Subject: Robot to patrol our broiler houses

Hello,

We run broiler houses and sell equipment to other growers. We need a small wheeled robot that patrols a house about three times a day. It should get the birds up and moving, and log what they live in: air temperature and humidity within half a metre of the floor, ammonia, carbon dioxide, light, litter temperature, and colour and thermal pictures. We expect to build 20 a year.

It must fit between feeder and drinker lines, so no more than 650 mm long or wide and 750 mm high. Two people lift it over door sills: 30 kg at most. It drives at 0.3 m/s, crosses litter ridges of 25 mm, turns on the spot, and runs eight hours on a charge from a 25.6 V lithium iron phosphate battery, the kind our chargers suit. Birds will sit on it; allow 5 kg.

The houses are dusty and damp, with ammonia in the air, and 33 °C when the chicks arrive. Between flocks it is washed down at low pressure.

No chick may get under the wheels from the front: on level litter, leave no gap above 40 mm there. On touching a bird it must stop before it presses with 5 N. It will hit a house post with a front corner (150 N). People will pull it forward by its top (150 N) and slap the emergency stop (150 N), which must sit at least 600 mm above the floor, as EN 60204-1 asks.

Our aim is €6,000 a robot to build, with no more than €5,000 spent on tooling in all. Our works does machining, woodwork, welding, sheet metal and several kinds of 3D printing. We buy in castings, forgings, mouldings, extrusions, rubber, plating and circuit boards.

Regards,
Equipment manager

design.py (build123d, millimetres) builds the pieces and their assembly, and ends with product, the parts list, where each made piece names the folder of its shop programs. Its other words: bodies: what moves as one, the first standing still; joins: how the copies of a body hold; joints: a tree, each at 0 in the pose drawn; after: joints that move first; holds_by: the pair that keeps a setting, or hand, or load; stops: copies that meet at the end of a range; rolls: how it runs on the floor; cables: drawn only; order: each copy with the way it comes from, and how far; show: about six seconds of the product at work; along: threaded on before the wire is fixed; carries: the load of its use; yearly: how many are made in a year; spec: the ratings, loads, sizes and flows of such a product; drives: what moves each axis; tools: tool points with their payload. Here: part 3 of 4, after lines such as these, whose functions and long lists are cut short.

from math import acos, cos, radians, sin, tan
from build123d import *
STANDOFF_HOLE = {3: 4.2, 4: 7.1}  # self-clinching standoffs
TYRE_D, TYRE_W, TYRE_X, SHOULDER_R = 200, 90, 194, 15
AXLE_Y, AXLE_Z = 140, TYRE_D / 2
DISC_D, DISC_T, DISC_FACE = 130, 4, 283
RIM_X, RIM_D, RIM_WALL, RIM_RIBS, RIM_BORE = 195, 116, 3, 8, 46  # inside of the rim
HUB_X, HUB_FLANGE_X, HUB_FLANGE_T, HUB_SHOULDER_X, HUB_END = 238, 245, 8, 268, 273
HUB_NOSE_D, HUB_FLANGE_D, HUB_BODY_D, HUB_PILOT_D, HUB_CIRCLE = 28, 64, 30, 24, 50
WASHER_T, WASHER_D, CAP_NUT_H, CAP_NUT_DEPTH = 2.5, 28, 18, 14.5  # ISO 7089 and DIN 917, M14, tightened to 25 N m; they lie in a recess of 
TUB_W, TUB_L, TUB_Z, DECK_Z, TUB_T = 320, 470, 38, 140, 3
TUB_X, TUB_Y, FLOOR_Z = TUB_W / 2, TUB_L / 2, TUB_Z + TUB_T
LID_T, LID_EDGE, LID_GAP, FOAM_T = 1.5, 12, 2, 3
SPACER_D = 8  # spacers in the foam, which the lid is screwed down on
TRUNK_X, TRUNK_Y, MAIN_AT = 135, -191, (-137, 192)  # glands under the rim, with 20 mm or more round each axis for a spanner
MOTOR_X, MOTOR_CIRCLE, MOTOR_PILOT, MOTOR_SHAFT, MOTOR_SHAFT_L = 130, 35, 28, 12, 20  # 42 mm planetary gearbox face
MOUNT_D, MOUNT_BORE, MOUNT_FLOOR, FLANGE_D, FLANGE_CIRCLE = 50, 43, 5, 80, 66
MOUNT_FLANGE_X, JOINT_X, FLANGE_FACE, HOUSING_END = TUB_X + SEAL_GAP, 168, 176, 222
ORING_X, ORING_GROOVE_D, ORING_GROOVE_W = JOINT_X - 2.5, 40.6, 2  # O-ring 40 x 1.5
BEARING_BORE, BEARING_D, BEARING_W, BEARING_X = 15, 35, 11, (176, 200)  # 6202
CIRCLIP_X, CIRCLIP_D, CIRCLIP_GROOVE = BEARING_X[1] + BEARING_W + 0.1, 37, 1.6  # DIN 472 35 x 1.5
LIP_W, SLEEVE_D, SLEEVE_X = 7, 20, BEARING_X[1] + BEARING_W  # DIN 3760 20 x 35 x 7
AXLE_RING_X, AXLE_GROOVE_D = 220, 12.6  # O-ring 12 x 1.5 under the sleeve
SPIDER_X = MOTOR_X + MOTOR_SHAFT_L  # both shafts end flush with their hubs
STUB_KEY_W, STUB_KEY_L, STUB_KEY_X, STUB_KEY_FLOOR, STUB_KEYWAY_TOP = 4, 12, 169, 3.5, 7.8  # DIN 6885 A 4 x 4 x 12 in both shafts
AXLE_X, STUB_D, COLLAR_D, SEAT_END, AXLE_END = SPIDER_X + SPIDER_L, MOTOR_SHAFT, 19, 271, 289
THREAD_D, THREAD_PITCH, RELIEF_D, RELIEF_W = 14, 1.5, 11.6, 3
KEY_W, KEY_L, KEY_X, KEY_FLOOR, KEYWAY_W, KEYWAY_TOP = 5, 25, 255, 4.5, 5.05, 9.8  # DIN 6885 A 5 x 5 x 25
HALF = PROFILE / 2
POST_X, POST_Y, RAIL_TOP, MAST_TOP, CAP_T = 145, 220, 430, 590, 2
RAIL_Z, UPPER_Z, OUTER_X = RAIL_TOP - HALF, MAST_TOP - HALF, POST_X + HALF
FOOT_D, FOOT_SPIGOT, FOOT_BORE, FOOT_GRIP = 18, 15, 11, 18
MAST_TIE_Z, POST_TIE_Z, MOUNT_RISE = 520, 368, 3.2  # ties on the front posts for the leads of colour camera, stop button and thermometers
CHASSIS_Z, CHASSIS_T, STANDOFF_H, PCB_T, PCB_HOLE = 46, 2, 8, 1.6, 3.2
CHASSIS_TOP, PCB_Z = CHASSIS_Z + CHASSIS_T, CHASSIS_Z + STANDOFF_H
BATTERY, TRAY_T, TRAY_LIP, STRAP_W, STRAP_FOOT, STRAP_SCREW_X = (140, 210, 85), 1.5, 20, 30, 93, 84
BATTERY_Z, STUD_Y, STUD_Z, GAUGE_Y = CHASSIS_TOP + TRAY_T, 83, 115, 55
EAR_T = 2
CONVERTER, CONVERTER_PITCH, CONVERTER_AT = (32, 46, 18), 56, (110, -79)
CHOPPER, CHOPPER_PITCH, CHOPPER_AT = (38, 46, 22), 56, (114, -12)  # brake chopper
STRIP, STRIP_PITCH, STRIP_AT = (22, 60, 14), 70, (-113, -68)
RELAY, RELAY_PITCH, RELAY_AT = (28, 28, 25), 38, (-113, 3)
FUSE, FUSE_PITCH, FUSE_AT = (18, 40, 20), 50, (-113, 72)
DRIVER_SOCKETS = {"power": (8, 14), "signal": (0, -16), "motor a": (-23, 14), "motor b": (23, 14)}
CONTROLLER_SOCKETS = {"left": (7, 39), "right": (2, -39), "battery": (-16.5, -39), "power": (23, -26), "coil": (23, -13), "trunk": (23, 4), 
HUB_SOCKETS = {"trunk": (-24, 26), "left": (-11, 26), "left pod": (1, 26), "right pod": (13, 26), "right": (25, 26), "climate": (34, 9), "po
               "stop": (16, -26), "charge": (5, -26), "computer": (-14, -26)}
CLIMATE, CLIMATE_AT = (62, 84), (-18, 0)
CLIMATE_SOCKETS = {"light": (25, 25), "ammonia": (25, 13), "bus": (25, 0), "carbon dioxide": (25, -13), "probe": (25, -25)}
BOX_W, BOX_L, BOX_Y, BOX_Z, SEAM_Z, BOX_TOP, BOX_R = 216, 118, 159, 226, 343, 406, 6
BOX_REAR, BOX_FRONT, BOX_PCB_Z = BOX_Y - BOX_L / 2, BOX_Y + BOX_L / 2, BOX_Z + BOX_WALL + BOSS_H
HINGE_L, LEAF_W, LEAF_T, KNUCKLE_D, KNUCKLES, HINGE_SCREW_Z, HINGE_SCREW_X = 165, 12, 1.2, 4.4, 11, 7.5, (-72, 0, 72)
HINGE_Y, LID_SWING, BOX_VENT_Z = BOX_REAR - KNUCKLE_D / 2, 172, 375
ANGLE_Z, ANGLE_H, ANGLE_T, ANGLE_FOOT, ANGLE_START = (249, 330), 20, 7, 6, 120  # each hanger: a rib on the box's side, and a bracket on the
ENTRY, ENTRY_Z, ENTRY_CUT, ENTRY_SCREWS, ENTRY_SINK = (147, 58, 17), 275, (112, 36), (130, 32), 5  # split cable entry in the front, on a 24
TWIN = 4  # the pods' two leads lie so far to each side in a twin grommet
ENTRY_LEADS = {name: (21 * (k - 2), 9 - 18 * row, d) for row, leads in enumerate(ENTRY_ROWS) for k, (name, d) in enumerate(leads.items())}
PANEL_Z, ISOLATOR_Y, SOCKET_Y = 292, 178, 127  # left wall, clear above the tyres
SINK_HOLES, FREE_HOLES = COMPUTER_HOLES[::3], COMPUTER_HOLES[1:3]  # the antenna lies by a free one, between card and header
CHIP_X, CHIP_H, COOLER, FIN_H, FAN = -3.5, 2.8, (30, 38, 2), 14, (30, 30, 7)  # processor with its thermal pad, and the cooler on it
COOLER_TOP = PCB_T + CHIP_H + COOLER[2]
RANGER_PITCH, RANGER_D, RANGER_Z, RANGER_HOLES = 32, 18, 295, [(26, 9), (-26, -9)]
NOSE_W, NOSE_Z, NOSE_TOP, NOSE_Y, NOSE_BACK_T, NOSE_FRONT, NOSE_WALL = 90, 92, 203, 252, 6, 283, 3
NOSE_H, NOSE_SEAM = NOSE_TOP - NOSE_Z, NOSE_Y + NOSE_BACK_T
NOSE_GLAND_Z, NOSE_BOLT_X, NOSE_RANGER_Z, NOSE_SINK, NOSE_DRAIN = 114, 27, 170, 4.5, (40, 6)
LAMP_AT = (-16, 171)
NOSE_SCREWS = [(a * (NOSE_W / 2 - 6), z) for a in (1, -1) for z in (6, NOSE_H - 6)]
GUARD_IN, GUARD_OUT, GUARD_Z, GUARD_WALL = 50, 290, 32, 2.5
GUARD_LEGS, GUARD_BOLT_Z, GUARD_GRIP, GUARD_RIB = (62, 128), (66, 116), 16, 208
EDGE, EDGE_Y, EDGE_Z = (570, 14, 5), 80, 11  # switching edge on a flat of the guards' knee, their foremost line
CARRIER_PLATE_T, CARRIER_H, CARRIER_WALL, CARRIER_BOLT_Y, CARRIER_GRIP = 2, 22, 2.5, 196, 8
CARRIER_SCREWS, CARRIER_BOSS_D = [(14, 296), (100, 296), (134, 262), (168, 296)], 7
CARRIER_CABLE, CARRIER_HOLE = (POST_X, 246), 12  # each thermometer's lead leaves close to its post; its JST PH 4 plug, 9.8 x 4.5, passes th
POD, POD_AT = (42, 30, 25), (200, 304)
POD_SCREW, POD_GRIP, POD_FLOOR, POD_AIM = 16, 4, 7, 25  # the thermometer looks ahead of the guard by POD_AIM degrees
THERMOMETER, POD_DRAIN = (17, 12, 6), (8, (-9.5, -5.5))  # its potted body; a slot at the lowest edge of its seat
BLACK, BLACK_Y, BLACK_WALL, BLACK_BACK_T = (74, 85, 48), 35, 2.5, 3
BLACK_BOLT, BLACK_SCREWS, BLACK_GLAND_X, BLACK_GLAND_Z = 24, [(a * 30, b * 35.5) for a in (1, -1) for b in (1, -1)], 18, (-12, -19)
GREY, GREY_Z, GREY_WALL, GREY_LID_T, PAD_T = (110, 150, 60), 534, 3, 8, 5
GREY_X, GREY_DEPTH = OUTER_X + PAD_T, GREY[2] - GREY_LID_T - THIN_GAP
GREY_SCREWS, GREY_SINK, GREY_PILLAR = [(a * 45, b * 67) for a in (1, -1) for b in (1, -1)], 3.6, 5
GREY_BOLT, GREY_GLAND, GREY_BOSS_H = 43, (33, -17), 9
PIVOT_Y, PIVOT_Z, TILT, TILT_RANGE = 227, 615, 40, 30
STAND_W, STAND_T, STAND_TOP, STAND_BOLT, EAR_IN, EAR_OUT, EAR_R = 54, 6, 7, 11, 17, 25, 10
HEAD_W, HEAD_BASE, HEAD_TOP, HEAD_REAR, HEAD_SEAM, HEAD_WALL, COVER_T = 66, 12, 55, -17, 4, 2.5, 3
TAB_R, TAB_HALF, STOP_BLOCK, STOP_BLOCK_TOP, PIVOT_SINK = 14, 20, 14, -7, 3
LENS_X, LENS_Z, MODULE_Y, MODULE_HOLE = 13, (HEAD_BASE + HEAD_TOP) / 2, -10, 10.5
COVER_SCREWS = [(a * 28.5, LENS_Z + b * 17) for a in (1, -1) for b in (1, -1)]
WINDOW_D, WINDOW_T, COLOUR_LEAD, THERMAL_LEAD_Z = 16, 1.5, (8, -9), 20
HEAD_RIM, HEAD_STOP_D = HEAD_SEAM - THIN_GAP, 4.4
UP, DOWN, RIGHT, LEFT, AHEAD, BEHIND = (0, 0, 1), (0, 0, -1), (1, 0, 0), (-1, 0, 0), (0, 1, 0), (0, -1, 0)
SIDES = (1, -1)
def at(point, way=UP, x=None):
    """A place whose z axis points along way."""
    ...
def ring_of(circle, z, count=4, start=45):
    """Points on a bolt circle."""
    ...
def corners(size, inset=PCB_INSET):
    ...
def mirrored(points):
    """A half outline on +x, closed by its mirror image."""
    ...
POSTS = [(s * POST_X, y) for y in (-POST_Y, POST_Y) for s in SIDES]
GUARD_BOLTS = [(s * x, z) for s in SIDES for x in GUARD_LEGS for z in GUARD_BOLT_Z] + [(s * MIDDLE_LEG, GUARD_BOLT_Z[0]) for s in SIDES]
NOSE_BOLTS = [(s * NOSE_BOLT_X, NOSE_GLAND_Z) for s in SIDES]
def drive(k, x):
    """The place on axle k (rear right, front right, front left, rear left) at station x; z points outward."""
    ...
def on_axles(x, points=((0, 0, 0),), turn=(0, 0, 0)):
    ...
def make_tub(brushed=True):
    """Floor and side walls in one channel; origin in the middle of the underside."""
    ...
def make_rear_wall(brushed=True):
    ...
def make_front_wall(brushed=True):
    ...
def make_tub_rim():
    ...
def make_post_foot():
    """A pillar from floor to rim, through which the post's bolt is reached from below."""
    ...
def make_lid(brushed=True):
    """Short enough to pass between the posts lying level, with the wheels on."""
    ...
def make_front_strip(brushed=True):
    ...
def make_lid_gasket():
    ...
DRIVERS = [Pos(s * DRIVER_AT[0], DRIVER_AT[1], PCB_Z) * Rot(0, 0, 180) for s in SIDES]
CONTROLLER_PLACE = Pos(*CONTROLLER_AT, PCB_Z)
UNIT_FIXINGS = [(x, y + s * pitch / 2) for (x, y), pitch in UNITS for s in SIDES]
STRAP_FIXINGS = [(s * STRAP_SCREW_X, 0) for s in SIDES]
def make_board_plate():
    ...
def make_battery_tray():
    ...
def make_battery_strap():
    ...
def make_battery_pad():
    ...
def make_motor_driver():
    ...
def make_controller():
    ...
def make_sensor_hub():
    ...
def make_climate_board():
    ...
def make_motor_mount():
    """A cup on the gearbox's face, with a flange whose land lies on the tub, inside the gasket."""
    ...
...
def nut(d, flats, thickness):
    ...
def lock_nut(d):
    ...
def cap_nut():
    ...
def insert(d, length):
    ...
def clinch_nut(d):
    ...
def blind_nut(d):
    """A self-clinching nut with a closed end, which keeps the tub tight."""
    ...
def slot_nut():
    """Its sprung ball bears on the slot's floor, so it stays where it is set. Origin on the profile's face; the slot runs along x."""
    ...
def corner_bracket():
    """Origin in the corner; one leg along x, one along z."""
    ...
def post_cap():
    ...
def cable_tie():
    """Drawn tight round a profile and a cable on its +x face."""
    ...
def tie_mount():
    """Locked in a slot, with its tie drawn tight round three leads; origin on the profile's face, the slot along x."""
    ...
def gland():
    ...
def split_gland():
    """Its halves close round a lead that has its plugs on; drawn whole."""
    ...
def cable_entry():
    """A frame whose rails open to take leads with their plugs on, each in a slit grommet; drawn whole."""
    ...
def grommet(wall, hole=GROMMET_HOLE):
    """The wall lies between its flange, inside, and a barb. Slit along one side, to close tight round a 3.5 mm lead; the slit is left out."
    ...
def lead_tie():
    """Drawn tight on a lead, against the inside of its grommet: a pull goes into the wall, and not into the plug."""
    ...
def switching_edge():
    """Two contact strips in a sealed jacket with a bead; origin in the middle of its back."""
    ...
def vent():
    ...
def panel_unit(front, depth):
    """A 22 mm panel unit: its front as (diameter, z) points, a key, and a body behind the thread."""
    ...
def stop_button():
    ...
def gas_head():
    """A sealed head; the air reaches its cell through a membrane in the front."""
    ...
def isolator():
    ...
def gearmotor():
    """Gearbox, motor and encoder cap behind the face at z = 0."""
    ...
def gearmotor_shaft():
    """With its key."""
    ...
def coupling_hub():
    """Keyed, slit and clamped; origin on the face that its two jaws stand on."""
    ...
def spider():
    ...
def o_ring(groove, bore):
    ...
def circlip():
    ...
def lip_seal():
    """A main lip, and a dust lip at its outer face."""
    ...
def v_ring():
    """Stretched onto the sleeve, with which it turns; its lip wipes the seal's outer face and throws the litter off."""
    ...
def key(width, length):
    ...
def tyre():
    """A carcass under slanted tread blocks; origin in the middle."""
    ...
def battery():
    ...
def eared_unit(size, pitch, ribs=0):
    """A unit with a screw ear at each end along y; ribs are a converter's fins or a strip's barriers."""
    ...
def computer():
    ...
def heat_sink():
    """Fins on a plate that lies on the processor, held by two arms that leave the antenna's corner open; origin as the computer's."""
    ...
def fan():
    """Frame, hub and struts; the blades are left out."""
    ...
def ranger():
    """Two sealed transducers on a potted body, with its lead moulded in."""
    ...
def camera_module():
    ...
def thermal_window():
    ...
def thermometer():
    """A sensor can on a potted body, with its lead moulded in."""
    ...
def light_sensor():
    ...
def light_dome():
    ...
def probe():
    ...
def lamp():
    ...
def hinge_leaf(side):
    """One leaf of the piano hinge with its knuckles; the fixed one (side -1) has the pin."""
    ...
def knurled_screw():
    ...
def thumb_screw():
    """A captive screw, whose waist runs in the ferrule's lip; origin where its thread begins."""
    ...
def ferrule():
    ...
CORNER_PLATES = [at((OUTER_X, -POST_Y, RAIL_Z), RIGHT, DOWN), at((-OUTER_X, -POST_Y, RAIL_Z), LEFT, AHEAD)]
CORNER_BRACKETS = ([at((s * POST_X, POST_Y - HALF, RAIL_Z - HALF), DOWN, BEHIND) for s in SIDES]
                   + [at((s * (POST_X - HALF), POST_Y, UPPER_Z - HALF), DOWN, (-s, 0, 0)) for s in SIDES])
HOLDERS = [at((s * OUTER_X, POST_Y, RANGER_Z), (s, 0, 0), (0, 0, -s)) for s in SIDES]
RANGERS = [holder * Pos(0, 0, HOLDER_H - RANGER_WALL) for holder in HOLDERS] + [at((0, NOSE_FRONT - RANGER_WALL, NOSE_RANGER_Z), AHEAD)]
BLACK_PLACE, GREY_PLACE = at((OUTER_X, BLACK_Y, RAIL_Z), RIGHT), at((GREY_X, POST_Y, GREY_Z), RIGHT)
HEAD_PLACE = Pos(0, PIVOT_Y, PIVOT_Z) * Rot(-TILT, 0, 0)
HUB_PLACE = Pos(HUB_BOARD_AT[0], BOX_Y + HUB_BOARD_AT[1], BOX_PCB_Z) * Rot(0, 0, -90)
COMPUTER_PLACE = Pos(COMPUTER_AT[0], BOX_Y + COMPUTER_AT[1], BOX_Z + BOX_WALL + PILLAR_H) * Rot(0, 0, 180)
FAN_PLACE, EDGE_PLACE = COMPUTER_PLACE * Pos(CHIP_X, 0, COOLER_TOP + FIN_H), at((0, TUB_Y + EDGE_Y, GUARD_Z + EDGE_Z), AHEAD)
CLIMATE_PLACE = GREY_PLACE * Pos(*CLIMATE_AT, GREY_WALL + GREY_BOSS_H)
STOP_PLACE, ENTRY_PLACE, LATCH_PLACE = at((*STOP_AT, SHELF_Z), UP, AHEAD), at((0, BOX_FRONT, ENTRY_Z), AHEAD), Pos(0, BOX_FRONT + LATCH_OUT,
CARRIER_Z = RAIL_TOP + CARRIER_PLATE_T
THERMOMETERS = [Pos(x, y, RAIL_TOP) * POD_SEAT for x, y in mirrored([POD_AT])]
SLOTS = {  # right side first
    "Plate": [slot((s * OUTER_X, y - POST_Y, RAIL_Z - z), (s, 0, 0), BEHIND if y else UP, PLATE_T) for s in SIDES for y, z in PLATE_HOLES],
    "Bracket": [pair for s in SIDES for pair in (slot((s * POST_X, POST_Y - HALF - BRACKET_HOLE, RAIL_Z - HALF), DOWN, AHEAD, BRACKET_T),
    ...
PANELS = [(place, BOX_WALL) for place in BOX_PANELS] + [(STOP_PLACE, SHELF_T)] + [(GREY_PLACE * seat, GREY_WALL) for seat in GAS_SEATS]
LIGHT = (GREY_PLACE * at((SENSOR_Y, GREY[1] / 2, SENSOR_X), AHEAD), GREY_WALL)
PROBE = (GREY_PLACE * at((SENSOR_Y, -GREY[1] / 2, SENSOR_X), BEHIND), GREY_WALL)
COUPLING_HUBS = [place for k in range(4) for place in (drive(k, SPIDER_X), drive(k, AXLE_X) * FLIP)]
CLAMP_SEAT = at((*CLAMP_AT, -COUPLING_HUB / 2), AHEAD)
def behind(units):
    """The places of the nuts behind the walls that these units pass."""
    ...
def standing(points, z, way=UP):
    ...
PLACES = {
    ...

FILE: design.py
    "Unit nut": standing(UNIT_FIXINGS, CHASSIS_Z, DOWN),
    "Unit screw": standing(UNIT_FIXINGS, CHASSIS_TOP + EAR_T),
    "Strap nut": standing(STRAP_FIXINGS, CHASSIS_Z, DOWN),
    "Strap screw": standing(STRAP_FIXINGS, BATTERY_Z + TRAY_T),
    "Motor driver": DRIVERS,
    "Controller": [CONTROLLER_PLACE],
    "Converter 12 V": standing([CONVERTER_AT], CHASSIS_TOP),
    "Terminal strip": standing([STRIP_AT], CHASSIS_TOP),
    "Relay": standing([RELAY_AT], CHASSIS_TOP),
    "Fuse holder": standing([FUSE_AT], CHASSIS_TOP),
    "Brake chopper": standing([CHOPPER_AT], CHASSIS_TOP),
    "Battery tray": [Pos(0, 0, CHASSIS_TOP)],
    "Battery": [Pos(0, 0, BATTERY_Z)],
    "Battery strap": [Pos(0, 0, BATTERY_Z)],
    "Battery pad": [at((0, 0, BATTERY_Z + BATTERY[2] + LID_GAP), DOWN)],
    "Gearmotor": on_axles(MOTOR_X),
    "Gearmotor shaft": on_axles(MOTOR_X),
    "Motor mount": on_axles(MOTOR_X),
    "Motor screw": on_axles(MOTOR_X, ring_of(MOTOR_CIRCLE, MOUNT_FLOOR)),
    "Coupling hub": COUPLING_HUBS,
    "Clamp screw": [hub * CLAMP_SEAT for hub in COUPLING_HUBS],
    "Spider": on_axles(SPIDER_X),
    "Stub key": on_axles(STUB_KEY_X, [(STUB_KEY_FLOOR, 0, 0)], (0, 90, 0)),
    "Drive gasket": on_axles(TUB_X),
    "Bearing housing": on_axles(JOINT_X),
    "O-ring": on_axles(ORING_X),
    "Housing screw": on_axles(FLANGE_FACE, ring_of(FLANGE_CIRCLE, 0, 2, 0)),
    "Flange screw": on_axles(FLANGE_FACE, ring_of(FLANGE_CIRCLE, 0)),
    "Bearing outer ring": on_axles(0, [(0, 0, x) for x in BEARING_X]),
    "Bearing inner ring": on_axles(0, [(0, 0, x) for x in BEARING_X]),
    "Circlip": on_axles(CIRCLIP_X),
    "Lip seal": on_axles(HOUSING_END - LIP_W),
    "V-ring": on_axles(HOUSING_END),
    "Axle": on_axles(AXLE_X),
    "Axle O-ring": on_axles(AXLE_RING_X),
    "Seal sleeve": on_axles(SLEEVE_X),
    "Key": on_axles(KEY_X, [(KEY_FLOOR, 0, 0)], (0, 90, 0)),
    "Drive hub": on_axles(HUB_X),
    "Rim": on_axles(RIM_X),
    "Rim insert": on_axles(HUB_FLANGE_X, ring_of(HUB_CIRCLE, 0)),
    "Hub screw": on_axles(HUB_FLANGE_X, ring_of(HUB_CIRCLE, HUB_FLANGE_T)),
    "Tyre": on_axles(TYRE_X + TYRE_W / 2),
    "Hub disc": on_axles(DISC_FACE),
    "Axle washer": on_axles(HUB_END),
    "Cap nut": on_axles(HUB_END + WASHER_T),
    "Rear post": standing(POSTS[:2], DECK_Z),
    "Front post": standing(POSTS[2:], DECK_Z),
    "Post bolt": standing(POSTS, DECK_Z - FOOT_GRIP, DOWN),
    "Post cap": standing(POSTS[:2], RAIL_TOP - CAP_T),
    "Side rail": [at((s * POST_X, HALF - POST_Y, RAIL_Z), AHEAD) for s in SIDES],
    "Upper rail": [at((HALF - POST_X, POST_Y, UPPER_Z), RIGHT)],
    "Corner plate": CORNER_PLATES,
    "Corner bracket": CORNER_BRACKETS,
    **{f"{use} slot nut": [nut_place for nut_place, _ in pairs] for use, pairs in SLOTS.items()},
    **{f"{use} bolt": [bolt_place for _, bolt_place in pairs] for use, pairs in SLOTS.items()},
    "Cable tie": [at((POST_X, -POST_Y, 379), DOWN, BEHIND), at((-POST_X, -POST_Y, 375), UP), at((-POST_X, POST_Y, 174), UP, BEHIND), at((POST_X, -168, RAIL_Z), BEHIND),
                  at((-POST_X, -163, RAIL_Z), BEHIND), at((-POST_X, 170, RAIL_Z), BEHIND), at((-100, POST_Y, UPPER_Z), LEFT, BEHIND), at((-50, POST_Y, UPPER_Z), LEFT, BEHIND),
                  at((POST_X, POST_Y, MAST_TIE_Z), DOWN, BEHIND), at((-POST_X, POST_Y, POST_TIE_Z), DOWN, AHEAD)],
    "Tie mount": [at((POST_X, POST_Y + HALF, POST_TIE_Z), AHEAD, UP)],
    "Box": [Pos(0, BOX_Y, BOX_Z)],
    "Box lid": [Pos(0, BOX_Y, BOX_TOP)],
    "Box gasket": [Pos(0, BOX_Y, SEAM_Z - LID_GAP / 2)],
    "Box bracket": [at((s * BOX_W / 2, POST_Y - HALF, z), (0, 0, s), (s, 0, 0)) for s in SIDES for z in ANGLE_Z],
    "Bracket insert": RIB_INSERTS,
    "Bracket screw": [place * Pos(0, 0, ANGLE_FOOT) for place in RIB_INSERTS],
    "Fixed leaf": [Pos(0, HINGE_Y, SEAM_Z)],
    "Lid leaf": [Pos(0, HINGE_Y, SEAM_Z)],
    "Hinge screw": [at((x, BOX_REAR - LEAF_T, SEAM_Z + s * HINGE_SCREW_Z), BEHIND) for s in (-1, 1) for x in HINGE_SCREW_X],
    "Latch insert": [LATCH_PLACE],
    "Thumb screw": [LATCH_PLACE],
    "Ferrule": [LATCH_PLACE],
    "Computer": [COMPUTER_PLACE],
    "Heat sink": [COMPUTER_PLACE],
    "Fan": [FAN_PLACE],
    "Computer screw": [COMPUTER_PLACE * place for place in standing(SINK_HOLES, COOLER_TOP)],
    "Short computer screw": [COMPUTER_PLACE * place for place in standing(FREE_HOLES, PCB_T)],
    "Sensor hub": [HUB_PLACE],
    "Sensor hub screw": [Pos(x, BOX_Y + y, BOX_PCB_Z + PCB_T) for x, y in HUB_FIXINGS],
    "Ranger holder": HOLDERS,
    "Ranger": RANGERS,
    "Ranger screw": [place * at((x, y, -PCB_T), DOWN) for place in RANGERS for x, y in RANGER_HOLES],
    "Nose back": [Pos(0, NOSE_SEAM, NOSE_Z)],
    "Nose housing": [Pos(0, NOSE_SEAM, NOSE_Z)],
    "Nose bolt": [at((x, NOSE_SEAM, z), AHEAD) for x, z in NOSE_BOLTS],
    "Nose insert": [at((x, NOSE_SEAM, NOSE_Z + z), AHEAD) for x, z in NOSE_SCREWS],

    "Nose screw": [at((x, NOSE_FRONT - NOSE_SINK, NOSE_Z + z), AHEAD) for x, z in NOSE_SCREWS],
    "Lamp": [at((LAMP_AT[0], NOSE_SEAM + 1, LAMP_AT[1]), BEHIND)],
    "Right guard": [Pos(0, TUB_Y, GUARD_Z)],
    "Left guard": [Pos(0, TUB_Y, GUARD_Z)],
    "Middle guard": [Pos(0, TUB_Y, GUARD_Z)],
    "Switching edge": [EDGE_PLACE],
    "Guard bolt": [at((x, TUB_Y + GUARD_GRIP, z), AHEAD) for x, z in GUARD_BOLTS],
    "Carrier plate": [Pos(0, POST_Y, RAIL_TOP)],
    "Right carrier": [Pos(0, POST_Y, CARRIER_Z)],
    "Left carrier": [Pos(0, POST_Y, CARRIER_Z)],
    "Carrier screw": standing(mirrored(CARRIER_SCREWS), RAIL_TOP, DOWN),
    "Pod": standing(mirrored([POD_AT]), RAIL_TOP),
    "Pod screw": standing(mirrored(CARRIER_BOSSES[-2:]), RAIL_TOP - POD_GRIP, DOWN),
    "Thermometer": THERMOMETERS,
    "Black housing": [BLACK_PLACE],
    "Black back": [BLACK_PLACE],
    "Black housing screw": [BLACK_PLACE * place for place in standing(BLACK_SCREWS, 0, DOWN)],
    "Black gasket": [BLACK_PLACE * Pos(0, 0, BLACK_BACK_T)],
    "Converter 5 V": [BLACK_PLACE * Pos(0, 0, BLACK_BACK_T)],
    "Converter stud": [BLACK_PLACE * place for place in standing(CONVERTER_STUDS, 0)],
    "Converter nut": [BLACK_PLACE * place for place in standing(CONVERTER_STUDS, BLACK_BACK_T + EAR_T)],
    "Enclosure": [GREY_PLACE],
    "Enclosure pad": [GREY_PLACE * Pos(0, s * GREY_BOLT, -PAD_T) for s in (-1, 1)],
    "Enclosure gasket": [GREY_PLACE * Pos(0, 0, GREY_DEPTH)],
    "Enclosure lid": [GREY_PLACE * Pos(0, 0, GREY[2] - GREY_LID_T)],
    "Enclosure insert": [GREY_PLACE * place for place in standing(GREY_SCREWS, GREY_DEPTH)],
    "Enclosure screw": [GREY_PLACE * place for place in standing(GREY_SCREWS, GREY[2] - GREY_SINK)],
    "Climate board": [CLIMATE_PLACE],
    "Climate board screw": [CLIMATE_PLACE * place for place in standing(corners(CLIMATE), PCB_T)],
    "Light sensor": [LIGHT[0]],
    "Light dome": [LIGHT[0] * Pos(0, 0, 31)],
    "Light sensor nut": behind([LIGHT]),
    "Probe": [PROBE[0]],
    "Probe nut": behind([PROBE]),
    "Camera stand": [Pos(0, PIVOT_Y, PIVOT_Z)],
    "Camera head": [HEAD_PLACE],
    "Camera cover": [HEAD_PLACE],
    "Camera window": [HEAD_PLACE * at((LENS_X, HEAD_SEAM + COVER_T - WINDOW_T, LENS_Z), AHEAD)],
    "Thermal window": [HEAD_PLACE * at((-LENS_X, HEAD_SEAM + COVER_T - WINDOW_T, LENS_Z), AHEAD)],
    "Camera gasket": [HEAD_PLACE * at((0, HEAD_RIM, LENS_Z), AHEAD)],
    "Cover screw": [HEAD_PLACE * at((x, HEAD_SEAM + COVER_T, z), AHEAD) for x, z in COVER_SCREWS],
    "Colour camera": [HEAD_PLACE * at((LENS_X, MODULE_Y, LENS_Z), AHEAD)],
    "Thermal camera": [HEAD_PLACE * at((-LENS_X, MODULE_Y, LENS_Z), AHEAD)],
    "Module screw": [HEAD_PLACE * at((x, MODULE_Y + PCB_T, z), AHEAD) for x, z in MODULE_FIXINGS],
    "Pivot screw": [at((EAR_OUT - PIVOT_SINK, PIVOT_Y, PIVOT_Z), RIGHT)],
    "Pivot nut": [at((PIVOT_SINK - EAR_OUT, PIVOT_Y, PIVOT_Z), LEFT)],
    "Friction washer": [at((s * EAR_IN, PIVOT_Y, PIVOT_Z), (-s, 0, 0)) for s in SIDES],
}


def placed(name, shape):
    return [place * shape for place in PLACES[name]]


# ---------------------------------------------------------------- harness
PLUG_H, HIGH, ENCODER_X = 7, 129, 16  # a plug's height on its board; the lane over the motors; where a motor's lead leaves it
GREY_LEAD, RED_LEAD, BLACK_LEAD = "#8c8c88 rubber", "#b03a1e rubber", "black rubber"
ON_FACE = HALF + 2.7  # from a profile's middle to a cable that is tied to it


def cable(d, finish, *path, on_head=0, sheath=0):
    """Straight runs between the corners of the path, and bends of up to four diameters' radius, a core's as its sheath's; the first on_head corners move with the camera."""
    path, through = [Vector(p) for p in path], []
    ways = [(b - a).normalized() for a, b in zip(path, path[1:])]
    needs = [0] + [4 * max(d, sheath) * tan(acos(min(a.dot(b), 1)) / 2) for a, b in zip(ways, ways[1:])] + [0]
    room = [0.97 * (b - a).length / max(m + n, 0.01) for a, b, m, n in zip(path, path[1:], needs, needs[1:])]
    for k, corner in enumerate(path):
        back = needs[k] * min(1, *room[max(k - 1, 0):k + 1])
        ends = [(corner - ways[k - 1] * back, ways[k - 1])] * (k > 0) + [(corner + ways[min(k, len(ways) - 1)] * back, ways[min(k, len(ways) - 1)])] * (k == 0 or back > 0.2)
        through += [["camera" if k < on_head else "chassis", [round(v, 2) for v in point], [round(v, 3) for v in way]] for point, way in ends]
    return {"d": d, "finish": finish, "through": through}


def local(place, *points):
    return [tuple((place * Pos(point)).position) for point in points]


def plug(board, socket, rise):
    """Out of a socket on a board, and up by rise."""
    return local(board, (*socket, PCB_T + PLUG_H), (*socket, PCB_T + PLUG_H + rise))


def tub_plug(board, socket, z=HIGH):
    return plug(board, socket, z - PCB_Z - PCB_T - PLUG_H)


def terminal(unit_at, size, x, y, z):
    """Out of a terminal on top of a unit on the board plate, and up to z."""
    return [(unit_at[0] + x, unit_at[1] + y, CHASSIS_TOP + size[2]), (unit_at[0] + x, unit_at[1] + y, z)]


def pole(number, side, z):
    """The terminal strip: poles 0 and 1 are 0 V, 2 and 3 are 24 V, 4 and 5 are the motor rail."""
    return terminal(STRIP_AT, STRIP, 5 * side, 10 * number - 25, z)


def into_box(name, outside=44, inside=32, side=0):
    x, z, _ = ENTRY_LEADS[name]
    return [(x + side * TWIN, y, ENTRY_Z + z) for y in (BOX_FRONT + outside, BOX_FRONT - inside)]


def to_hub(name, rise=26):
    return plug(HUB_PLACE, HUB_SOCKETS[name], rise)[::-1]


def to_computer(y, z):
    """Along the left wall at z, under the isolator, and by an angled plug into a USB socket."""
    turn, socket = local(COMPUTER_PLACE, (75, y, z), (54.5, y, z))
    return [(turn[0], BOX_FRONT - 24, turn[2]), turn, socket]


def down_post(side, across=0):
    """Down the face of a front post, under its tie."""
    return [(side * POST_X + across, POST_Y + HALF + MOUNT_RISE, POST_TIE_Z + rise) for rise in (18, -18)]


def harness():
    stud, gauge = -BATTERY[0] / 2 - 8, BATTERY[0] / 2 + 5
    lane, face, rail_face = AXLE_Y - 27.5, POST_X - ON_FACE, POST_X + ON_FACE
    duct = CARRIER_Z + CARRIER_H - 5.5  # under the carrier's roof
    on_controller = lambda name, z=HIGH: tub_plug(CONTROLLER_PLACE, CONTROLLER_SOCKETS[name], z)
    to_driver = lambda k, name, z: tub_plug(DRIVERS[k], DRIVER_SOCKETS[name], z)[::-1]
    to_switch = lambda up: local(BOX_PANELS[0], (up, 0, -60), (up, 0, -30))
    to_socket = lambda up, across=0: local(BOX_PANELS[1], (up, across, -48), (up, across, -22))
    to_nose = [*on_controller("nose"), (110, 186, HIGH), (0, 186, NOSE_GLAND_Z), (0, 271, NOSE_GLAND_Z)]
    main = [(-143, 88, 100), (-143, 96, 60), (*MAIN_AT, 60), (*MAIN_AT, 153), (-POST_X, 204.2, 165), (-POST_X, 204.2, 190), (-121, 198, 212), (-118, 258, 224), *into_box("main", 46, 22)]
    (rear_z, front_z), gland_x = BLACK_GLAND_Z, BLACK_GLAND_X
    return [
        cable(3.5, RED_LEAD, (stud, STUD_Y, STUD_Z), *terminal(FUSE_AT, FUSE, 0, STUD_Y - FUSE_AT[1], STUD_Z)[::-1]),  # battery to fuse
        cable(3.5, BLACK_LEAD, (stud, -STUD_Y, STUD_Z), *pole(1, 1, STUD_Z)[::-1]),  # battery's minus
        cable(3, GREY_LEAD, (gauge, GAUGE_Y, STUD_Z), (gauge + 16, GAUGE_Y, STUD_Z), *on_controller("battery", 105)[::-1]),  # battery's gauge
        cable(6.5, BLACK_LEAD, *terminal(FUSE_AT, FUSE, 0, -12, 106), *main, *to_switch(0)),  # main lead, three cores in one sheath: fuse to isolator
        cable(2.5, RED_LEAD, *pole(3, 1, 104), (-122, 20, 104), *main, *to_switch(-5), sheath=6.5),  # its second core: isolator to strip
        cable(2.5, BLACK_LEAD, *pole(1, -1, 104), (-134, -55, 104), *main, *to_socket(-5), sheath=6.5),  # its third core: charge socket's minus
        cable(2.5, RED_LEAD, *to_switch(6)[::-1], *to_socket(6)),  # isolator to charge socket's plus
        cable(3, GREY_LEAD, *to_socket(0, 5)[::-1], (-30, 130, PANEL_Z), (36, 114, PANEL_Z), *to_hub("charge", 45)),  # charge socket's contact
        cable(3.5, RED_LEAD, *pole(3, -1, 86), (-126, -45, 86), *terminal(RELAY_AT, RELAY, -9, -7, 90)[::-1]),  # 24 V to the relay's contact
        cable(3.5, RED_LEAD, *terminal(RELAY_AT, RELAY, 7, -7, 90), *pole(5, 1, 90)[::-1]),  # contact to the motor rail
        cable(5, BLACK_LEAD, *pole(5, -1, HIGH), (-127, -70, HIGH), (-124, -166, HIGH), (-70, -210, 112), *to_driver(0, "power", 112)),  # right driver's supply
        cable(5, BLACK_LEAD, *pole(4, -1, HIGH), (-114, -164, HIGH), *to_driver(1, "power", 103)),  # left driver's supply
        cable(4, BLACK_LEAD, *pole(4, 1, 79), (-86, -lane, 79), (84, -lane, 79), (84, CHOPPER_AT[1] - 17, 88), *terminal(CHOPPER_AT, CHOPPER, 0, -17, 88)[::-1]),  # brake chopper
        cable(4, BLACK_LEAD, *pole(2, 1, 85), (-90, -lane, 85), (80, -lane, 85), *terminal(CONVERTER_AT, CONVERTER, 0, -17, 85)[::-1]),  # 12 V converter, in
        cable(4, BLACK_LEAD, *terminal(CONVERTER_AT, CONVERTER, 10, 17, 85), *on_controller("power", 85)[::-1]),  # 12 V converter, out
        cable(3, BLACK_LEAD, *on_controller("coil", 90), (90, lane, 90), (-92, lane, 90), (-92, 40, 90), *terminal(RELAY_AT, RELAY, 7, 7, 90)[::-1]),  # relay coil
        cable(5.5, GREY_LEAD, *on_controller("right"), (107, -170, HIGH), *to_driver(0, "signal", HIGH)),  # right driver's signals
        cable(5.5, GREY_LEAD, *on_controller("left"), (114, -178, HIGH), (0, -178, HIGH), *to_driver(1, "signal", HIGH)),  # left driver's signals
        *[cable(5, BLACK_LEAD, *local(drive(k, ENCODER_X), (19, 0, 0)), *to_driver(board, name, AXLE_Z)) for k, board, name in [(0, 0, "motor b"), (3, 1, "motor a")]],  # rear motors and encoders
        *[cable(5, BLACK_LEAD, (s * ENCODER_X, AXLE_Y, AXLE_Z - 19), (s * ENCODER_X, AXLE_Y, 60), (s * 76, 130, 70), (s * 76, -162, 68), (s * 76, -173, 98), *to_driver(board, name, 98))
          for s, board, name in [(1, 0, "motor a"), (-1, 1, "motor b")]],  # front motors and encoders
        cable(4.5, GREY_LEAD, *to_nose, (0, 271, NOSE_RANGER_Z - 12)),  # nose lead, eight cores in one sheath
        *[cable(1.2, colour, *[(x + 0.8 * s, y + 0.8 * s, z) for x, y, z in to_nose], (s, 271, 145), (LAMP_AT[0] + s, 266, 155), (LAMP_AT[0] + s, 266, LAMP_AT[1]),
                (LAMP_AT[0] + s, NOSE_SEAM + 4, LAMP_AT[1]), sheath=4.5) for colour, s in ((RED_LEAD, 1), (BLACK_LEAD, -1))],  # two of its cores, which go on to the lamp
        cable(3, BLACK_LEAD, *to_nose[:-1], *[(0, NOSE_SEAM + NOSE_DRAIN[1] / 2, z) for z in (NOSE_GLAND_Z, GUARD_Z + EDGE_Z)], *local(EDGE_PLACE, (0, 0, 0)),
              sheath=4.5),  # two more, and from a sealed plug in the nose the switching edge's own lead; the plug is left out
        cable(5, GREY_LEAD, *pole(0, 1, 126), (-95, -188, 126), (55, -188, 126), (95, TRUNK_Y, 85), (TRUNK_X, TRUNK_Y, 85), (TRUNK_X, TRUNK_Y, 162), (face - 0.5, -203, 198), (face - 0.5, -239, 270),
              (POST_X, -POST_Y - ON_FACE - 1, 320), (POST_X, -POST_Y - ON_FACE, 396), (165, -238, 418), (166, -208, 435), (165, -190, 428), (rail_face, -174, RAIL_Z), (rail_face, -75, RAIL_Z),
              *local(BLACK_PLACE, (-80, rear_z, gland_x), (-CONVERTER[0] / 2, rear_z, gland_x))),  # right trunk: 24 V to the 5 V converter
        cable(5, GREY_LEAD, *on_controller("trunk"), (126, -158, HIGH), (80, -222, 98), (-60, -222, 98), (-102, TRUNK_Y, 80), (-TRUNK_X, TRUNK_Y, 80), (-TRUNK_X, TRUNK_Y, 166), (1 - face, -203, 198),
              (-face, -POST_Y, 250), (-face, -POST_Y, RAIL_Z), (-face, 196, RAIL_Z), (-120, 245, 408), (-100, 262, 360), *into_box("trunk", 42), (0, 184, 300), *to_hub("trunk", 56)),  # left trunk: data and stop loop
        cable(5, RED_LEAD, *local(BLACK_PLACE, (CONVERTER[0] / 2, front_z, gland_x), (74, front_z, gland_x)), (174, 155, 366), (158, 192, 358), (120, 200, 362), (116, 246, 346),
              *into_box("power", 52, 26), (52, 172, 266), *to_hub("power", 22)),  # 5 V
        *[cable(3, BLACK_LEAD, *local(holder, (0, 12, 5), (0, 24, 5)), (s * 110, 252, 285), *into_box(name, outside, 16), (30 + 36 * s, 192, 275), *to_hub(name, 29 + s))
          for holder, s, name, outside in zip(HOLDERS, SIDES, ("right", "left"), (34, 58))],  # side rangers
        *[cable(3.5, BLACK_LEAD, *local(place, (0, 3, THERMOMETER[2])), (s * POD_AT[0], 309, duct), (s * POST_X, 313, duct), *[(s * POST_X, CARRIER_CABLE[1], z) for z in (duct, 415)],
                *down_post(s), (s * 75, 284, 316), *into_box("pods", 54, 32 - 4 * s, s), *to_hub(name, 47 - 4 * s))
          for place, s, name in zip(THERMOMETERS, SIDES, ("right pod", "left pod"))],  # thermometers
        cable(4, GREY_LEAD, *plug(CLIMATE_PLACE, CLIMATE_SOCKETS["bus"], 18), *local(GREY_PLACE, (*GREY_GLAND, 39), (*GREY_GLAND, -34)), (128, 262, 485), (118, 264, 462), (116, 264, 400),
              (84, 250, 340), *into_box("climate", 36), *to_hub("climate", 34)),  # climate board
        *[cable(2.5, BLACK_LEAD, *local(place, (0, 0, -depth), (0, 0, -30)), *plug(CLIMATE_PLACE, CLIMATE_SOCKETS[name], 16)[::-1])
          for place, depth, name in [(LIGHT[0], 14, "light"), (PROBE[0], 11, "probe"), (PANELS[3][0], 18, "ammonia"), (PANELS[4][0], 18, "carbon dioxide")]],  # its four sensors
        cable(3.5, "#4a4a4c rubber", *local(HEAD_PLACE, (*COLOUR_LEAD, 21), (*COLOUR_LEAD, 0)), (38, 186, 619), (95, 186, 625), (148, 198, 612),
              *[(POST_X, POST_Y - ON_FACE, MAST_TIE_Z + rise) for rise in (30, -35)], (146, 176, 456), (170, 178, 424), (168, 243, 410), *down_post(1, 3.7), (96, 272, 312),
              *into_box("colour", 44, 14), (-30, 192, 257), *to_computer(-19, 6), on_head=2),  # colour camera
        cable(3.5, "#4a4a4c rubber", *local(HEAD_PLACE, (-LENS_X, MODULE_Y, THERMAL_LEAD_Z), (-LENS_X, 22, THERMAL_LEAD_Z)), (-5, 258, 585), (6, 240, 530), (-34, 206, 526), (-34, POST_Y - ON_FACE, UPPER_Z),
              (-POST_X, POST_Y - ON_FACE, UPPER_Z), (-POST_X, POST_Y - ON_FACE, 478), (-140, 176, 460), (-118, 176, 424), (-116, 245, 418), (-50, 268, 345), *into_box("thermal", 44, 14),
              (-60, 196, 275), *to_computer(-1, 13), on_head=2),  # thermal camera
        cable(4, BLACK_LEAD, *local(STOP_PLACE, (0, 0, -36), (0, 0, -58)), (120, 244, 460), (120, 244, 422), *down_post(1, -3.9), (95, 244, 312), (50, 279, 278),
              *into_box("stop", 61, 30), (28, 178, 258), (56, 172, 258), *to_hub("stop", 15)),  # stop button
        cable(4, GREY_LEAD, *local(COMPUTER_PLACE, (0, 24.5, 10), (0, 24.5, 34)), (52, 122, 279), *to_hub("computer", 32)),  # computer's supply and serial link
        cable(2, RED_LEAD, *local(FAN_PLACE, (-FAN[0] / 2, 12, 3), (-FAN[0], 12, 3)), *to_hub("fan", 19)),  # fan
    ]


if __name__ == "__main__":
    assembly = Compound(children=[
        *placed("Tub", make_tub()),  # Tub
        *placed("Rear wall", make_rear_wall()),  # Rear wall
        *placed("Front wall", make_front_wall()),  # Front wall
        *placed("Tub rim", make_tub_rim()),  # Tub rim
        *placed("Post foot", make_post_foot()),  # Post foot
        *placed("Lid gasket", make_lid_gasket()),  # Lid gasket
        *placed("Lid", make_lid()),  # Lid
        *placed("Front strip", make_front_strip()),  # Front strip
        *placed("Lid nut", blind_nut(4)),  # Lid nut
        *placed("Lid spacer", ring(4.3, SPACER_D, LID_GAP)),  # Lid spacer
        *placed("Lid screw", button_screw(4, 12)),  # Lid screw
        *placed("Lid hand screw", knurled_screw()),  # Lid hand screw
        *placed("Strip screw", button_screw(4, 12)),  # Strip screw
        *placed("Side nut", blind_nut(5)),  # Side nut
        *placed("Front nut", blind_nut(5)),  # Front nut
        *placed("Floor standoff", ring(4, STANDOFF_HOLE[4], CHASSIS_Z - TUB_Z)),  # Floor standoff
        *placed("Gland", gland()),  # Gland
        *placed("Gland nut", nut(12, 18, 6)),  # Gland nut
        *placed("Split gland", split_gland()),  # Split gland
        *placed("Split gland nut", nut(16, 22, 5)),  # Split gland nut
        *placed("Cable entry", cable_entry()),  # Cable entry
        *placed("Entry screw", cap_screw(4, 25)),  # Entry screw
        *placed("Entry nut", lock_nut(4)),  # Entry nut
        *placed("Grommet", grommet(COVER_T)),  # Grommet
        *placed("Carrier grommet", grommet(CARRIER_PLATE_T, CARRIER_HOLE)),  # Carrier grommet
        *placed("Lead tie", lead_tie()),  # Lead tie
        *placed("Vent", vent()),  # Vent
        *placed("Vent nut", nut(12, 18, 6)),  # Vent nut
        *placed("Isolator", isolator()),  # Isolator
        *placed("Charge socket", panel_unit([(28, 0), (28, 3), (22, 3), (22, 12), (19, 14)], 22)),  # Charge socket
        *placed("Stop shelf", make_stop_shelf()),  # Stop shelf
        *placed("Stop button", stop_button()),  # Stop button
        *placed("Ammonia head", gas_head()),  # Ammonia head
        *placed("Carbon dioxide head", gas_head()),  # Carbon dioxide head
        *placed("Panel nut", nut(22, 27, 4)),  # Panel nut
        *placed("Board plate", make_board_plate()),  # Board plate
        *placed("Board plate screw", button_screw(4, 8)),  # Board plate screw
        *placed("Board standoff", ring(3, STANDOFF_HOLE[3], STANDOFF_H)),  # Board standoff
        *placed("Board screw", button_screw(3, 6)),  # Board screw
        *placed("Unit nut", clinch_nut(3)),  # Unit nut
        *placed("Unit screw", button_screw(3, 6)),  # Unit screw
        *placed("Strap nut", clinch_nut(4)),  # Strap nut
        *placed("Strap screw", button_screw(4, 8)),  # Strap screw
        *placed("Motor driver", make_motor_driver()),  # Motor driver
        *placed("Controller", make_controller()),  # Controller
        *placed("Converter 12 V", eared_unit(CONVERTER, CONVERTER_PITCH, 3)),  # Converter 12 V
        *placed("Terminal strip", eared_unit(STRIP, STRIP_PITCH, 5)),  # Terminal strip
        *placed("Relay", eared_unit(RELAY, RELAY_PITCH, 1)),  # Relay
        *placed("Fuse holder", eared_unit(FUSE, FUSE_PITCH, 1)),  # Fuse holder
        *placed("Brake chopper", eared_unit(CHOPPER, CHOPPER_PITCH, 3)),  # Brake chopper
        *placed("Battery tray", make_battery_tray()),  # Battery tray
        *placed("Battery", battery()),  # Battery
        *placed("Battery strap", make_battery_strap()),  # Battery strap
        *placed("Battery pad", make_battery_pad()),  # Battery pad
        *placed("Gearmotor", gearmotor()),  # Gearmotor
        *placed("Gearmotor shaft", gearmotor_shaft()),  # Gearmotor shaft
        *placed("Motor mount", make_motor_mount()),  # Motor mount
        *placed("Motor screw", cap_screw(4, 12)),  # Motor screw
        *placed("Coupling hub", coupling_hub()),  # Coupling hub
        *placed("Clamp screw", cap_screw(3, 12)),  # Clamp screw
        *placed("Spider", spider()),  # Spider
        *placed("Stub key", key(STUB_KEY_W, STUB_KEY_L)),  # Stub key
        *placed("Drive gasket", make_drive_gasket()),  # Drive gasket
        *placed("Bearing housing", make_bearing_housing()),  # Bearing housing
        *placed("O-ring", o_ring(ORING_GROOVE_D, MOUNT_BORE)),  # O-ring
        *placed("Housing screw", cap_screw(3, 14)),  # Housing screw
        *placed("Flange screw", cap_screw(5, 25)),  # Flange screw
        *placed("Bearing outer ring", ring(21.5, BEARING_D, BEARING_W)),  # Bearing outer ring
        *placed("Bearing inner ring", ring(BEARING_BORE, 21.4, BEARING_W)),  # Bearing inner ring
        *placed("Circlip", circlip()),  # Circlip
        *placed("Lip seal", lip_seal()),  # Lip seal
        *placed("V-ring", v_ring()),  # V-ring
        *placed("Axle", make_axle()),  # Axle
        *placed("Axle O-ring", o_ring(AXLE_GROOVE_D, BEARING_BORE)),  # Axle O-ring
        *placed("Seal sleeve", make_seal_sleeve()),  # Seal sleeve
        *placed("Key", key(KEY_W, KEY_L)),  # Key
        *placed("Drive hub", make_drive_hub()),  # Drive hub
        *placed("Rim", make_rim()),  # Rim
        *placed("Rim insert", insert(5, 8)),  # Rim insert
        *placed("Hub screw", cap_screw(5, 16)),  # Hub screw
        *placed("Tyre", tyre()),  # Tyre
        *placed("Hub disc", make_hub_disc()),  # Hub disc
        *placed("Axle washer", ring(15, WASHER_D, WASHER_T)),  # Axle washer
        *placed("Cap nut", cap_nut()),  # Cap nut
        *placed("Rear post", make_rear_post()),  # Rear post
        *placed("Front post", make_front_post()),  # Front post
        *placed("Post bolt", cap_screw(6, 35)),  # Post bolt
        *placed("Post cap", post_cap()),  # Post cap
        *placed("Side rail", make_side_rail()),  # Side rail
        *placed("Upper rail", make_upper_rail()),  # Upper rail
        *placed("Corner plate", make_corner_plate()),  # Corner plate
        *placed("Corner bracket", corner_bracket()),  # Corner bracket
        *placed("Plate slot nut", slot_nut()),  # Plate slot nut
        *placed("Bracket slot nut", slot_nut()),  # Bracket slot nut
        *placed("Hanger slot nut", slot_nut()),  # Hanger slot nut
        *placed("Holder slot nut", slot_nut()),  # Holder slot nut
        *placed("Carrier slot nut", slot_nut()),  # Carrier slot nut
        *placed("Back slot nut", slot_nut()),  # Back slot nut
        *placed("Enclosure slot nut", slot_nut()),  # Enclosure slot nut
        *placed("Stand slot nut", slot_nut()),  # Stand slot nut
        *placed("Shelf slot nut", slot_nut()),  # Shelf slot nut
        *placed("Plate bolt", button_screw(5, 10)),  # Plate bolt
        *placed("Bracket bolt", button_screw(5, 10)),  # Bracket bolt
        *placed("Hanger bolt", button_screw(5, 12)),  # Hanger bolt
        *placed("Holder bolt", button_screw(5, 10)),  # Holder bolt
        *placed("Carrier bolt", button_screw(5, 16)),  # Carrier bolt
        *placed("Back bolt", button_screw(5, 10)),  # Back bolt
        *placed("Enclosure bolt", button_screw(5, 14)),  # Enclosure bolt
        *placed("Stand bolt", button_screw(5, 12)),  # Stand bolt
        *placed("Shelf bolt", button_screw(5, 10)),  # Shelf bolt
        *placed("Cable tie", cable_tie()),  # Cable tie
        *placed("Tie mount", tie_mount()),  # Tie mount
        *placed("Box", make_box()),  # Box
        *placed("Box lid", make_box_lid()),  # Box lid
        *placed("Box gasket", make_box_gasket()),  # Box gasket
        *placed("Box bracket", make_box_bracket()),  # Box bracket
        *placed("Bracket insert", insert(3, 5)),  # Bracket insert
        *placed("Bracket screw", button_screw(3, 12)),  # Bracket screw
        *placed("Fixed leaf", hinge_leaf(-1)),  # Fixed leaf
        *placed("Lid leaf", hinge_leaf(1)),  # Lid leaf
        *placed("Hinge screw", countersunk_screw(3, 8)),  # Hinge screw
        *placed("Latch insert", insert(4, 6)),  # Latch insert
        *placed("Thumb screw", thumb_screw()),  # Thumb screw
        *placed("Ferrule", ferrule()),  # Ferrule
        *placed("Computer", computer()),  # Computer
        *placed("Heat sink", heat_sink()),  # Heat sink
        *placed("Fan", fan()),  # Fan
        *placed("Computer screw", tapping_screw(2.2, 13)),  # Computer screw
        *placed("Short computer screw", tapping_screw(2.2, 6.5)),  # Short computer screw
        *placed("Sensor hub", make_sensor_hub()),  # Sensor hub
        *placed("Sensor hub screw", tapping_screw(2.9, 8)),  # Sensor hub screw
        *placed("Ranger holder", make_ranger_holder()),  # Ranger holder
        *placed("Ranger", ranger()),  # Ranger
        *placed("Ranger screw", tapping_screw(2.2, 6.5)),  # Ranger screw
        *placed("Nose back", make_nose_back()),  # Nose back
        *placed("Nose housing", make_nose_housing()),  # Nose housing
        *placed("Nose bolt", button_screw(5, 30)),  # Nose bolt
        *placed("Nose insert", insert(3, 5)),  # Nose insert
        *placed("Nose screw", cap_screw(3, 25)),  # Nose screw
        *placed("Lamp", lamp()),  # Lamp
        *placed("Right guard", make_right_guard()),  # Right guard
        *placed("Left guard", make_left_guard()),  # Left guard
        *placed("Middle guard", make_middle_guard()),  # Middle guard
        *placed("Switching edge", switching_edge()),  # Switching edge
        *placed("Guard bolt", cap_screw(5, 25)),  # Guard bolt
        *placed("Carrier plate", make_carrier_plate()),  # Carrier plate
        *placed("Right carrier", make_right_carrier()),  # Right carrier
        *placed("Left carrier", make_left_carrier()),  # Left carrier
        *placed("Carrier screw", tapping_screw(2.9, 9.5)),  # Carrier screw
        *placed("Pod", make_pod()),  # Pod
        *placed("Pod screw", tapping_screw(2.9, 13)),  # Pod screw
        *placed("Thermometer", thermometer()),  # Thermometer
        *placed("Black housing", make_black_housing()),  # Black housing
        *placed("Black back", make_black_back()),  # Black back
        *placed("Black gasket", make_black_gasket()),  # Black gasket
        *placed("Black housing screw", tapping_screw(2.9, 13)),  # Black housing screw
        *placed("Converter 5 V", eared_unit(CONVERTER, CONVERTER_PITCH, 3)),  # Converter 5 V
        *placed("Converter stud", stud(3, 10)),  # Converter stud
        *placed("Converter nut", lock_nut(3)),  # Converter nut
        *placed("Enclosure", make_enclosure()),  # Enclosure
        *placed("Enclosure pad", make_enclosure_pad()),  # Enclosure pad
        *placed("Enclosure gasket", make_enclosure_gasket()),  # Enclosure gasket

        *placed("Enclosure lid", make_enclosure_lid()),  # Enclosure lid
        *placed("Enclosure insert", insert(3, 5)),  # Enclosure insert
        *placed("Enclosure screw", cap_screw(3, 10)),  # Enclosure screw
        *placed("Climate board", make_climate_board()),  # Climate board
        *placed("Climate board screw", tapping_screw(2.9, 8)),  # Climate board screw
        *placed("Light sensor", light_sensor()),  # Light sensor
        *placed("Light dome", light_dome()),  # Light dome
        *placed("Light sensor nut", nut(16, 24, 8)),  # Light sensor nut
        *placed("Probe", probe()),  # Probe
        *placed("Probe nut", nut(12, 18, 6)),  # Probe nut
        *placed("Camera stand", make_camera_stand()),  # Camera stand
        *placed("Camera head", make_camera_head()),  # Camera head
        *placed("Camera cover", make_camera_cover()),  # Camera cover
        *placed("Camera window", make_camera_window()),  # Camera window
        *placed("Thermal window", thermal_window()),  # Thermal window
        *placed("Camera gasket", make_camera_gasket()),  # Camera gasket
        *placed("Cover screw", tapping_screw(2.2, 9.5)),  # Cover screw
        *placed("Colour camera", camera_module()),  # Colour camera
        *placed("Thermal camera", camera_module()),  # Thermal camera
        *placed("Module screw", tapping_screw(2.2, 6.5)),  # Module screw
        *placed("Pivot screw", cap_screw(4, 50)),  # Pivot screw
        *placed("Pivot nut", lock_nut(4)),  # Pivot nut
        *placed("Friction washer", make_friction_washer()),  # Friction washer
    ])

# ---------------------------------------------------------------- product
BLUE, BLACK_PLASTIC, LIGHT_GREY, ALUMINIUM, STAINLESS = "#1644b0 plastic", "black plastic", "#c4c5c0 plastic", "aluminium", "stainless steel"
SHEET, BAR, EXTRUDED = "aluminium 5052-H32", "aluminium 6061-T6", "aluminium 6063-T6"
MADE = {  # (material, finish): pieces
    (SHEET, "black paint"): ["Tub", "Rear wall", "Front wall", "Tub rim", "Corner plate"],
    (BAR, "black paint"): ["Post foot"],
    (SHEET, ALUMINIUM): ["Lid", "Front strip", "Board plate", "Battery tray", "Battery strap"],
    (SHEET, "#e0b818 paint"): ["Stop shelf"],
    (SHEET, "#38383a paint"): ["Black back"],
    (BAR, ALUMINIUM): ["Motor mount", "Bearing housing", "Drive hub"],
    (EXTRUDED, ALUMINIUM): ["Rear post", "Front post", "Side rail", "Upper rail"],
    ("stainless steel 303", STAINLESS): ["Axle"],
    ("stainless steel 420", STAINLESS): ["Seal sleeve"],
    ("foam", "black rubber"): ["Lid gasket", "Box gasket", "Battery pad", "Black gasket", "Camera gasket"],
    ("rubber EPDM", "black rubber"): ["Drive gasket", "Friction washer"],
    ("foam", LIGHT_GREY): ["Enclosure gasket"],  # closed-cell EPDM, like the other foams
    ("PA12", BLUE): ["Rim"],
    ("PETG", BLUE): ["Hub disc", "Box", "Box lid", "Box bracket", "Ranger holder", "Nose back", "Nose housing", "Right guard", "Left guard", "Middle guard",
                     "Right carrier", "Left carrier", "Pod", "Enclosure pad", "Camera stand", "Camera head", "Camera cover"],
    ("PETG", "#38383a plastic"): ["Black housing"],
    ("PETG", LIGHT_GREY): ["Enclosure", "Enclosure lid"],
    ("ABS", "#d8b830 plastic"): ["Carrier plate"],
    ("acrylic", "clear"): ["Camera window"],
    ("FR4", "green plastic"): ["Motor driver", "Controller", "Sensor hub", "Climate board"],
}
STANDARD = {  # standard: pieces
    "ISO4762 M3x10": ["Enclosure screw"], "ISO4762 M3x12": ["Clamp screw"], "ISO4762 M3x14": ["Housing screw"], "ISO4762 M3x25": ["Nose screw"], "ISO4762 M4x12": ["Motor screw"],
    "ISO4762 M4x25": ["Entry screw"], "ISO4762 M4x50": ["Pivot screw"], "ISO4762 M5x16": ["Hub screw"], "ISO4762 M5x25": ["Flange screw", "Guard bolt"], "ISO4762 M6x35": ["Post bolt"],
    "ISO7380 M3x6": ["Board screw", "Unit screw"], "ISO7380 M3x12": ["Bracket screw"], "ISO7380 M4x8": ["Board plate screw", "Strap screw"], "ISO7380 M4x12": ["Lid screw", "Strip screw"],
    "ISO7380 M5x10": ["Plate bolt", "Bracket bolt", "Holder bolt", "Back bolt", "Shelf bolt"], "ISO7380 M5x12": ["Hanger bolt", "Stand bolt"], "ISO7380 M5x14": ["Enclosure bolt"],
    "ISO7380 M5x16": ["Carrier bolt"], "ISO7380 M5x30": ["Nose bolt"],
    "TAPPING 2.2x6.5": ["Ranger screw", "Module screw", "Short computer screw"], "TAPPING 2.2x9.5": ["Cover screw"], "TAPPING 2.2x13": ["Computer screw"], "TAPPING 2.9x9.5": ["Carrier screw"],
    "TAPPING 2.9x8": ["Sensor hub screw", "Climate board screw"], "TAPPING 2.9x13": ["Black housing screw", "Pod screw"],
    "CLINCH M3": ["Unit nut"], "CLINCH M4": ["Strap nut"], "STANDOFF M3x8": ["Board standoff"], "STANDOFF M4x8": ["Floor standoff"], "STUD M3x10": ["Converter stud"],
    "INSERT M3x5": ["Bracket insert", "Nose insert", "Enclosure insert"], "INSERT M4x6": ["Latch insert"], "INSERT M5x8": ["Rim insert"],
    "ISO4035 M12x1.5": ["Gland nut", "Vent nut", "Probe nut"], "ISO4035 M16x1.5": ["Light sensor nut"], "ISO10511 M3": ["Converter nut"], "ISO10511 M4": ["Pivot nut", "Entry nut"],
    "ISO7089 M14": ["Axle washer"], "BEARING 6202": ["Bearing outer ring", "Bearing inner ring"], "ORING 40x1.5": ["O-ring"], "ORING 12x1.5": ["Axle O-ring"], "GLAND M12": ["Gland"], "LED 5": ["Lamp"],
}


def thread(male, d, pitch, start, end):
    return {"male": male, "d": d, "pitch": pitch, "from": list(start), "to": list(end)}


def unit(name, finish, material, grams, *threads, **more):
    return {"bought": name, "finish": finish, "material": material, "grams": grams, **({"threads": list(threads)} if threads else {}), **more}


def along_z(male, d, pitch, start, end):
    return thread(male, d, pitch, (0, 0, start), (0, 0, end))


GEARMOTOR = "planetary gearmotor 42 mm, 24 V 30 W, 104:1, gearbox rated 10 N m, keyed 12 mm shaft, with magnetic encoder"
CAPTIVE_SCREW = "captive knurled screw M4 in a press-in ferrule"
PIANO_HINGE = "piano hinge 24 x 165, brass"
ACTIVE_COOLER = "heat sink for a Raspberry Pi 4, 5 K/W, with thermal pad and 30 mm fan 5 V 0.5 W"
PANEL_THREAD = along_z(True, 22, 1, 0, -12)
pieces = {name: {"folder": name.lower().replace(" ", "_"), "material": material, "finish": finish} for (material, finish), names in MADE.items() for name in names}
pieces |= {name: {"bought": standard, **({"finish": STAINLESS} if standard.startswith(("ISO", "TAPPING", "DIN")) else {})} for standard, names in STANDARD.items() for name in names}
pieces |= {f"{use} slot nut": unit("slot nut M5 with spring ball, for a 6 mm slot", STAINLESS, "stainless steel 304", 3, along_z(False, 5, 0.8, -0.5, -6.4)) for use in SLOTS}
pieces |= {name: unit(f"blind self-clinching nut M{d}", STAINLESS, "stainless steel 303", 1.5, along_z(False, d, pitch, -0.9, 7.5))
           for name, d, pitch in (("Lid nut", 4, 0.7), ("Side nut", 5, 0.8), ("Front nut", 5, 0.8))}
pieces |= {
    "Lid spacer": unit("spacer 4.3 x 8 x 2", ALUMINIUM, BAR, 0.2),
    "Gearmotor": unit(GEARMOTOR, "steel", "steel", 600, *[thread(False, 4, 0.7, p, (*p[:2], -9)) for p in ring_of(MOTOR_CIRCLE, 0)]),
    "Gearmotor shaft": unit(GEARMOTOR, "steel", "steel", 30),
    "Coupling hub": unit("clamp hub of a jaw coupling 25 x 34, bore 12 with keyway", ALUMINIUM, BAR, 12, thread(False, 3, 0.5, *local(CLAMP_SEAT, (0, 0, -5), (0, 0, -12.5)))),
    "Spider": unit("spider 98 Shore A of a jaw coupling 25 x 34, 9 N m rated and 18 N m peak", "red plastic", "TPU", 4),
    "Stub key": unit("parallel key DIN 6885 A 4 x 4 x 12", STAINLESS, "stainless steel 316", 1.4),
    "Circlip": unit("circlip DIN 472 35 x 1.5", "blackened steel", "spring steel", 3, flexible=True),
    "Lip seal": unit("shaft seal DIN 3760 BS 20 x 35 x 7, NBR, with dust lip and stainless case", "black rubber", "rubber NBR", 7),
    "V-ring": unit("V-ring seal for a 20 mm shaft, NBR", "black rubber", "rubber NBR", 2),
    "Key": unit("parallel key DIN 6885 A 5 x 5 x 25", STAINLESS, "stainless steel 316", 5),
    "Tyre": unit("foam-filled tyre 200 x 90", "#2b2825 rubber", "rubber NR", 650),
    "Cap nut": unit("low cap nut DIN 917 M14 x 1.5", STAINLESS, "stainless steel 304", 35, along_z(False, THREAD_D, THREAD_PITCH, 0, CAP_NUT_DEPTH)),
    "Corner bracket": unit("die-cast corner bracket 28 x 28 x 20, with keys for a 6 mm slot", "black paint", "aluminium A380", 14),
    "Post cap": unit("end cap for 25 x 25 profile, with a ribbed peg", BLACK_PLASTIC, "PA6", 2),
    "Cable tie": unit("cable tie 4 mm", BLACK_PLASTIC, "PA6", 1, flexible=True),
    "Tie mount": unit("twist-in clip for a 6 mm slot, with a 4 mm tie", BLACK_PLASTIC, "PA6", 2),
    "Vent": unit("membrane vent M12 x 1.5", BLACK_PLASTIC, "PA6", 3, along_z(True, 12, 1.5, 0, -10)),
    "Split gland": unit("split cable gland M16 x 1.5, IP66, for leads of 4 to 6.5 mm", "grey plastic", "PC", 7, along_z(True, 16, 1.5, 0, -10)),
    "Split gland nut": unit("split lock nut M16 x 1.5", "grey plastic", "PC", 2, along_z(False, 16, 1.5, 0, 5)),
    "Cable entry": unit("split cable entry frame for a 24-pole cut-out, IP66, with ten slit grommets that grip the leads, and its gasket", BLACK_PLASTIC, "PA6", 95),
    "Grommet": unit("slit grommet for an 8 mm hole in a 3 mm wall and a 3.5 mm lead", "black rubber", "rubber EPDM", 0.4),
    "Carrier grommet": unit("slit grommet for a 12 mm hole in a 2 mm wall and a 3.5 mm lead", "black rubber", "rubber EPDM", 0.7),
    "Lead tie": unit("cable tie 2.5 mm", BLACK_PLASTIC, "PA6", 0.1),
    "Isolator": unit("sealed rotary changeover switch 22 mm, run - off - charge, 32 V DC 25 A", "red plastic", "PA6", 35, PANEL_THREAD),
    "Charge socket": unit("sealed charge socket 22 mm, 2 poles 10 A and a break contact, with cap", BLACK_PLASTIC, "PA6", 22, PANEL_THREAD),
    "Stop button": unit("emergency stop button 22 mm, latching, normally closed, 24 V 3 A, IP65 all round, with moulded lead", "red plastic", "PA6", 40, PANEL_THREAD),
    "Ammonia head": unit("electrochemical ammonia sensor head, 0 to 100 ppm, I2C, 3.3 V 1 mA, IP65, 22 mm stem", BLACK_PLASTIC, "PP", 25, PANEL_THREAD),
    "Carbon dioxide head": unit("infrared carbon dioxide sensor head, 0 to 10000 ppm, I2C, 3.3 V 20 mA, IP65, 22 mm stem", BLACK_PLASTIC, "PP", 25, PANEL_THREAD),
    "Panel nut": unit("panel nut M22 x 1", "steel", "brass C360", 8, along_z(False, 22, 1, 0, 4)),
    "Battery": unit("LiFePO4 battery pack 25.6 V 15 Ah with protection board (BMS), thermistor and SMBus gauge", "#203a60 plastic", "ABS", 3400),
    "Converter 12 V": unit("DC-DC converter 24 V to 12 V 3 A, potted", ALUMINIUM, "aluminium A380", 50),
    "Converter 5 V": unit("DC-DC converter 24 V to 5 V 5 A, potted", ALUMINIUM, "aluminium A380", 50),
    "Terminal strip": unit("barrier terminal strip, 6 poles, 25 A, with three bridges", BLACK_PLASTIC, "PA6 V0", 40),
    "Relay": unit("flange relay, coil 12 V, contact 30 A at 30 V DC", BLACK_PLASTIC, "PBT-GF30", 35),
    "Fuse holder": unit("blade fuse holder with 10 A fuse", BLACK_PLASTIC, "PA6 V0", 20),
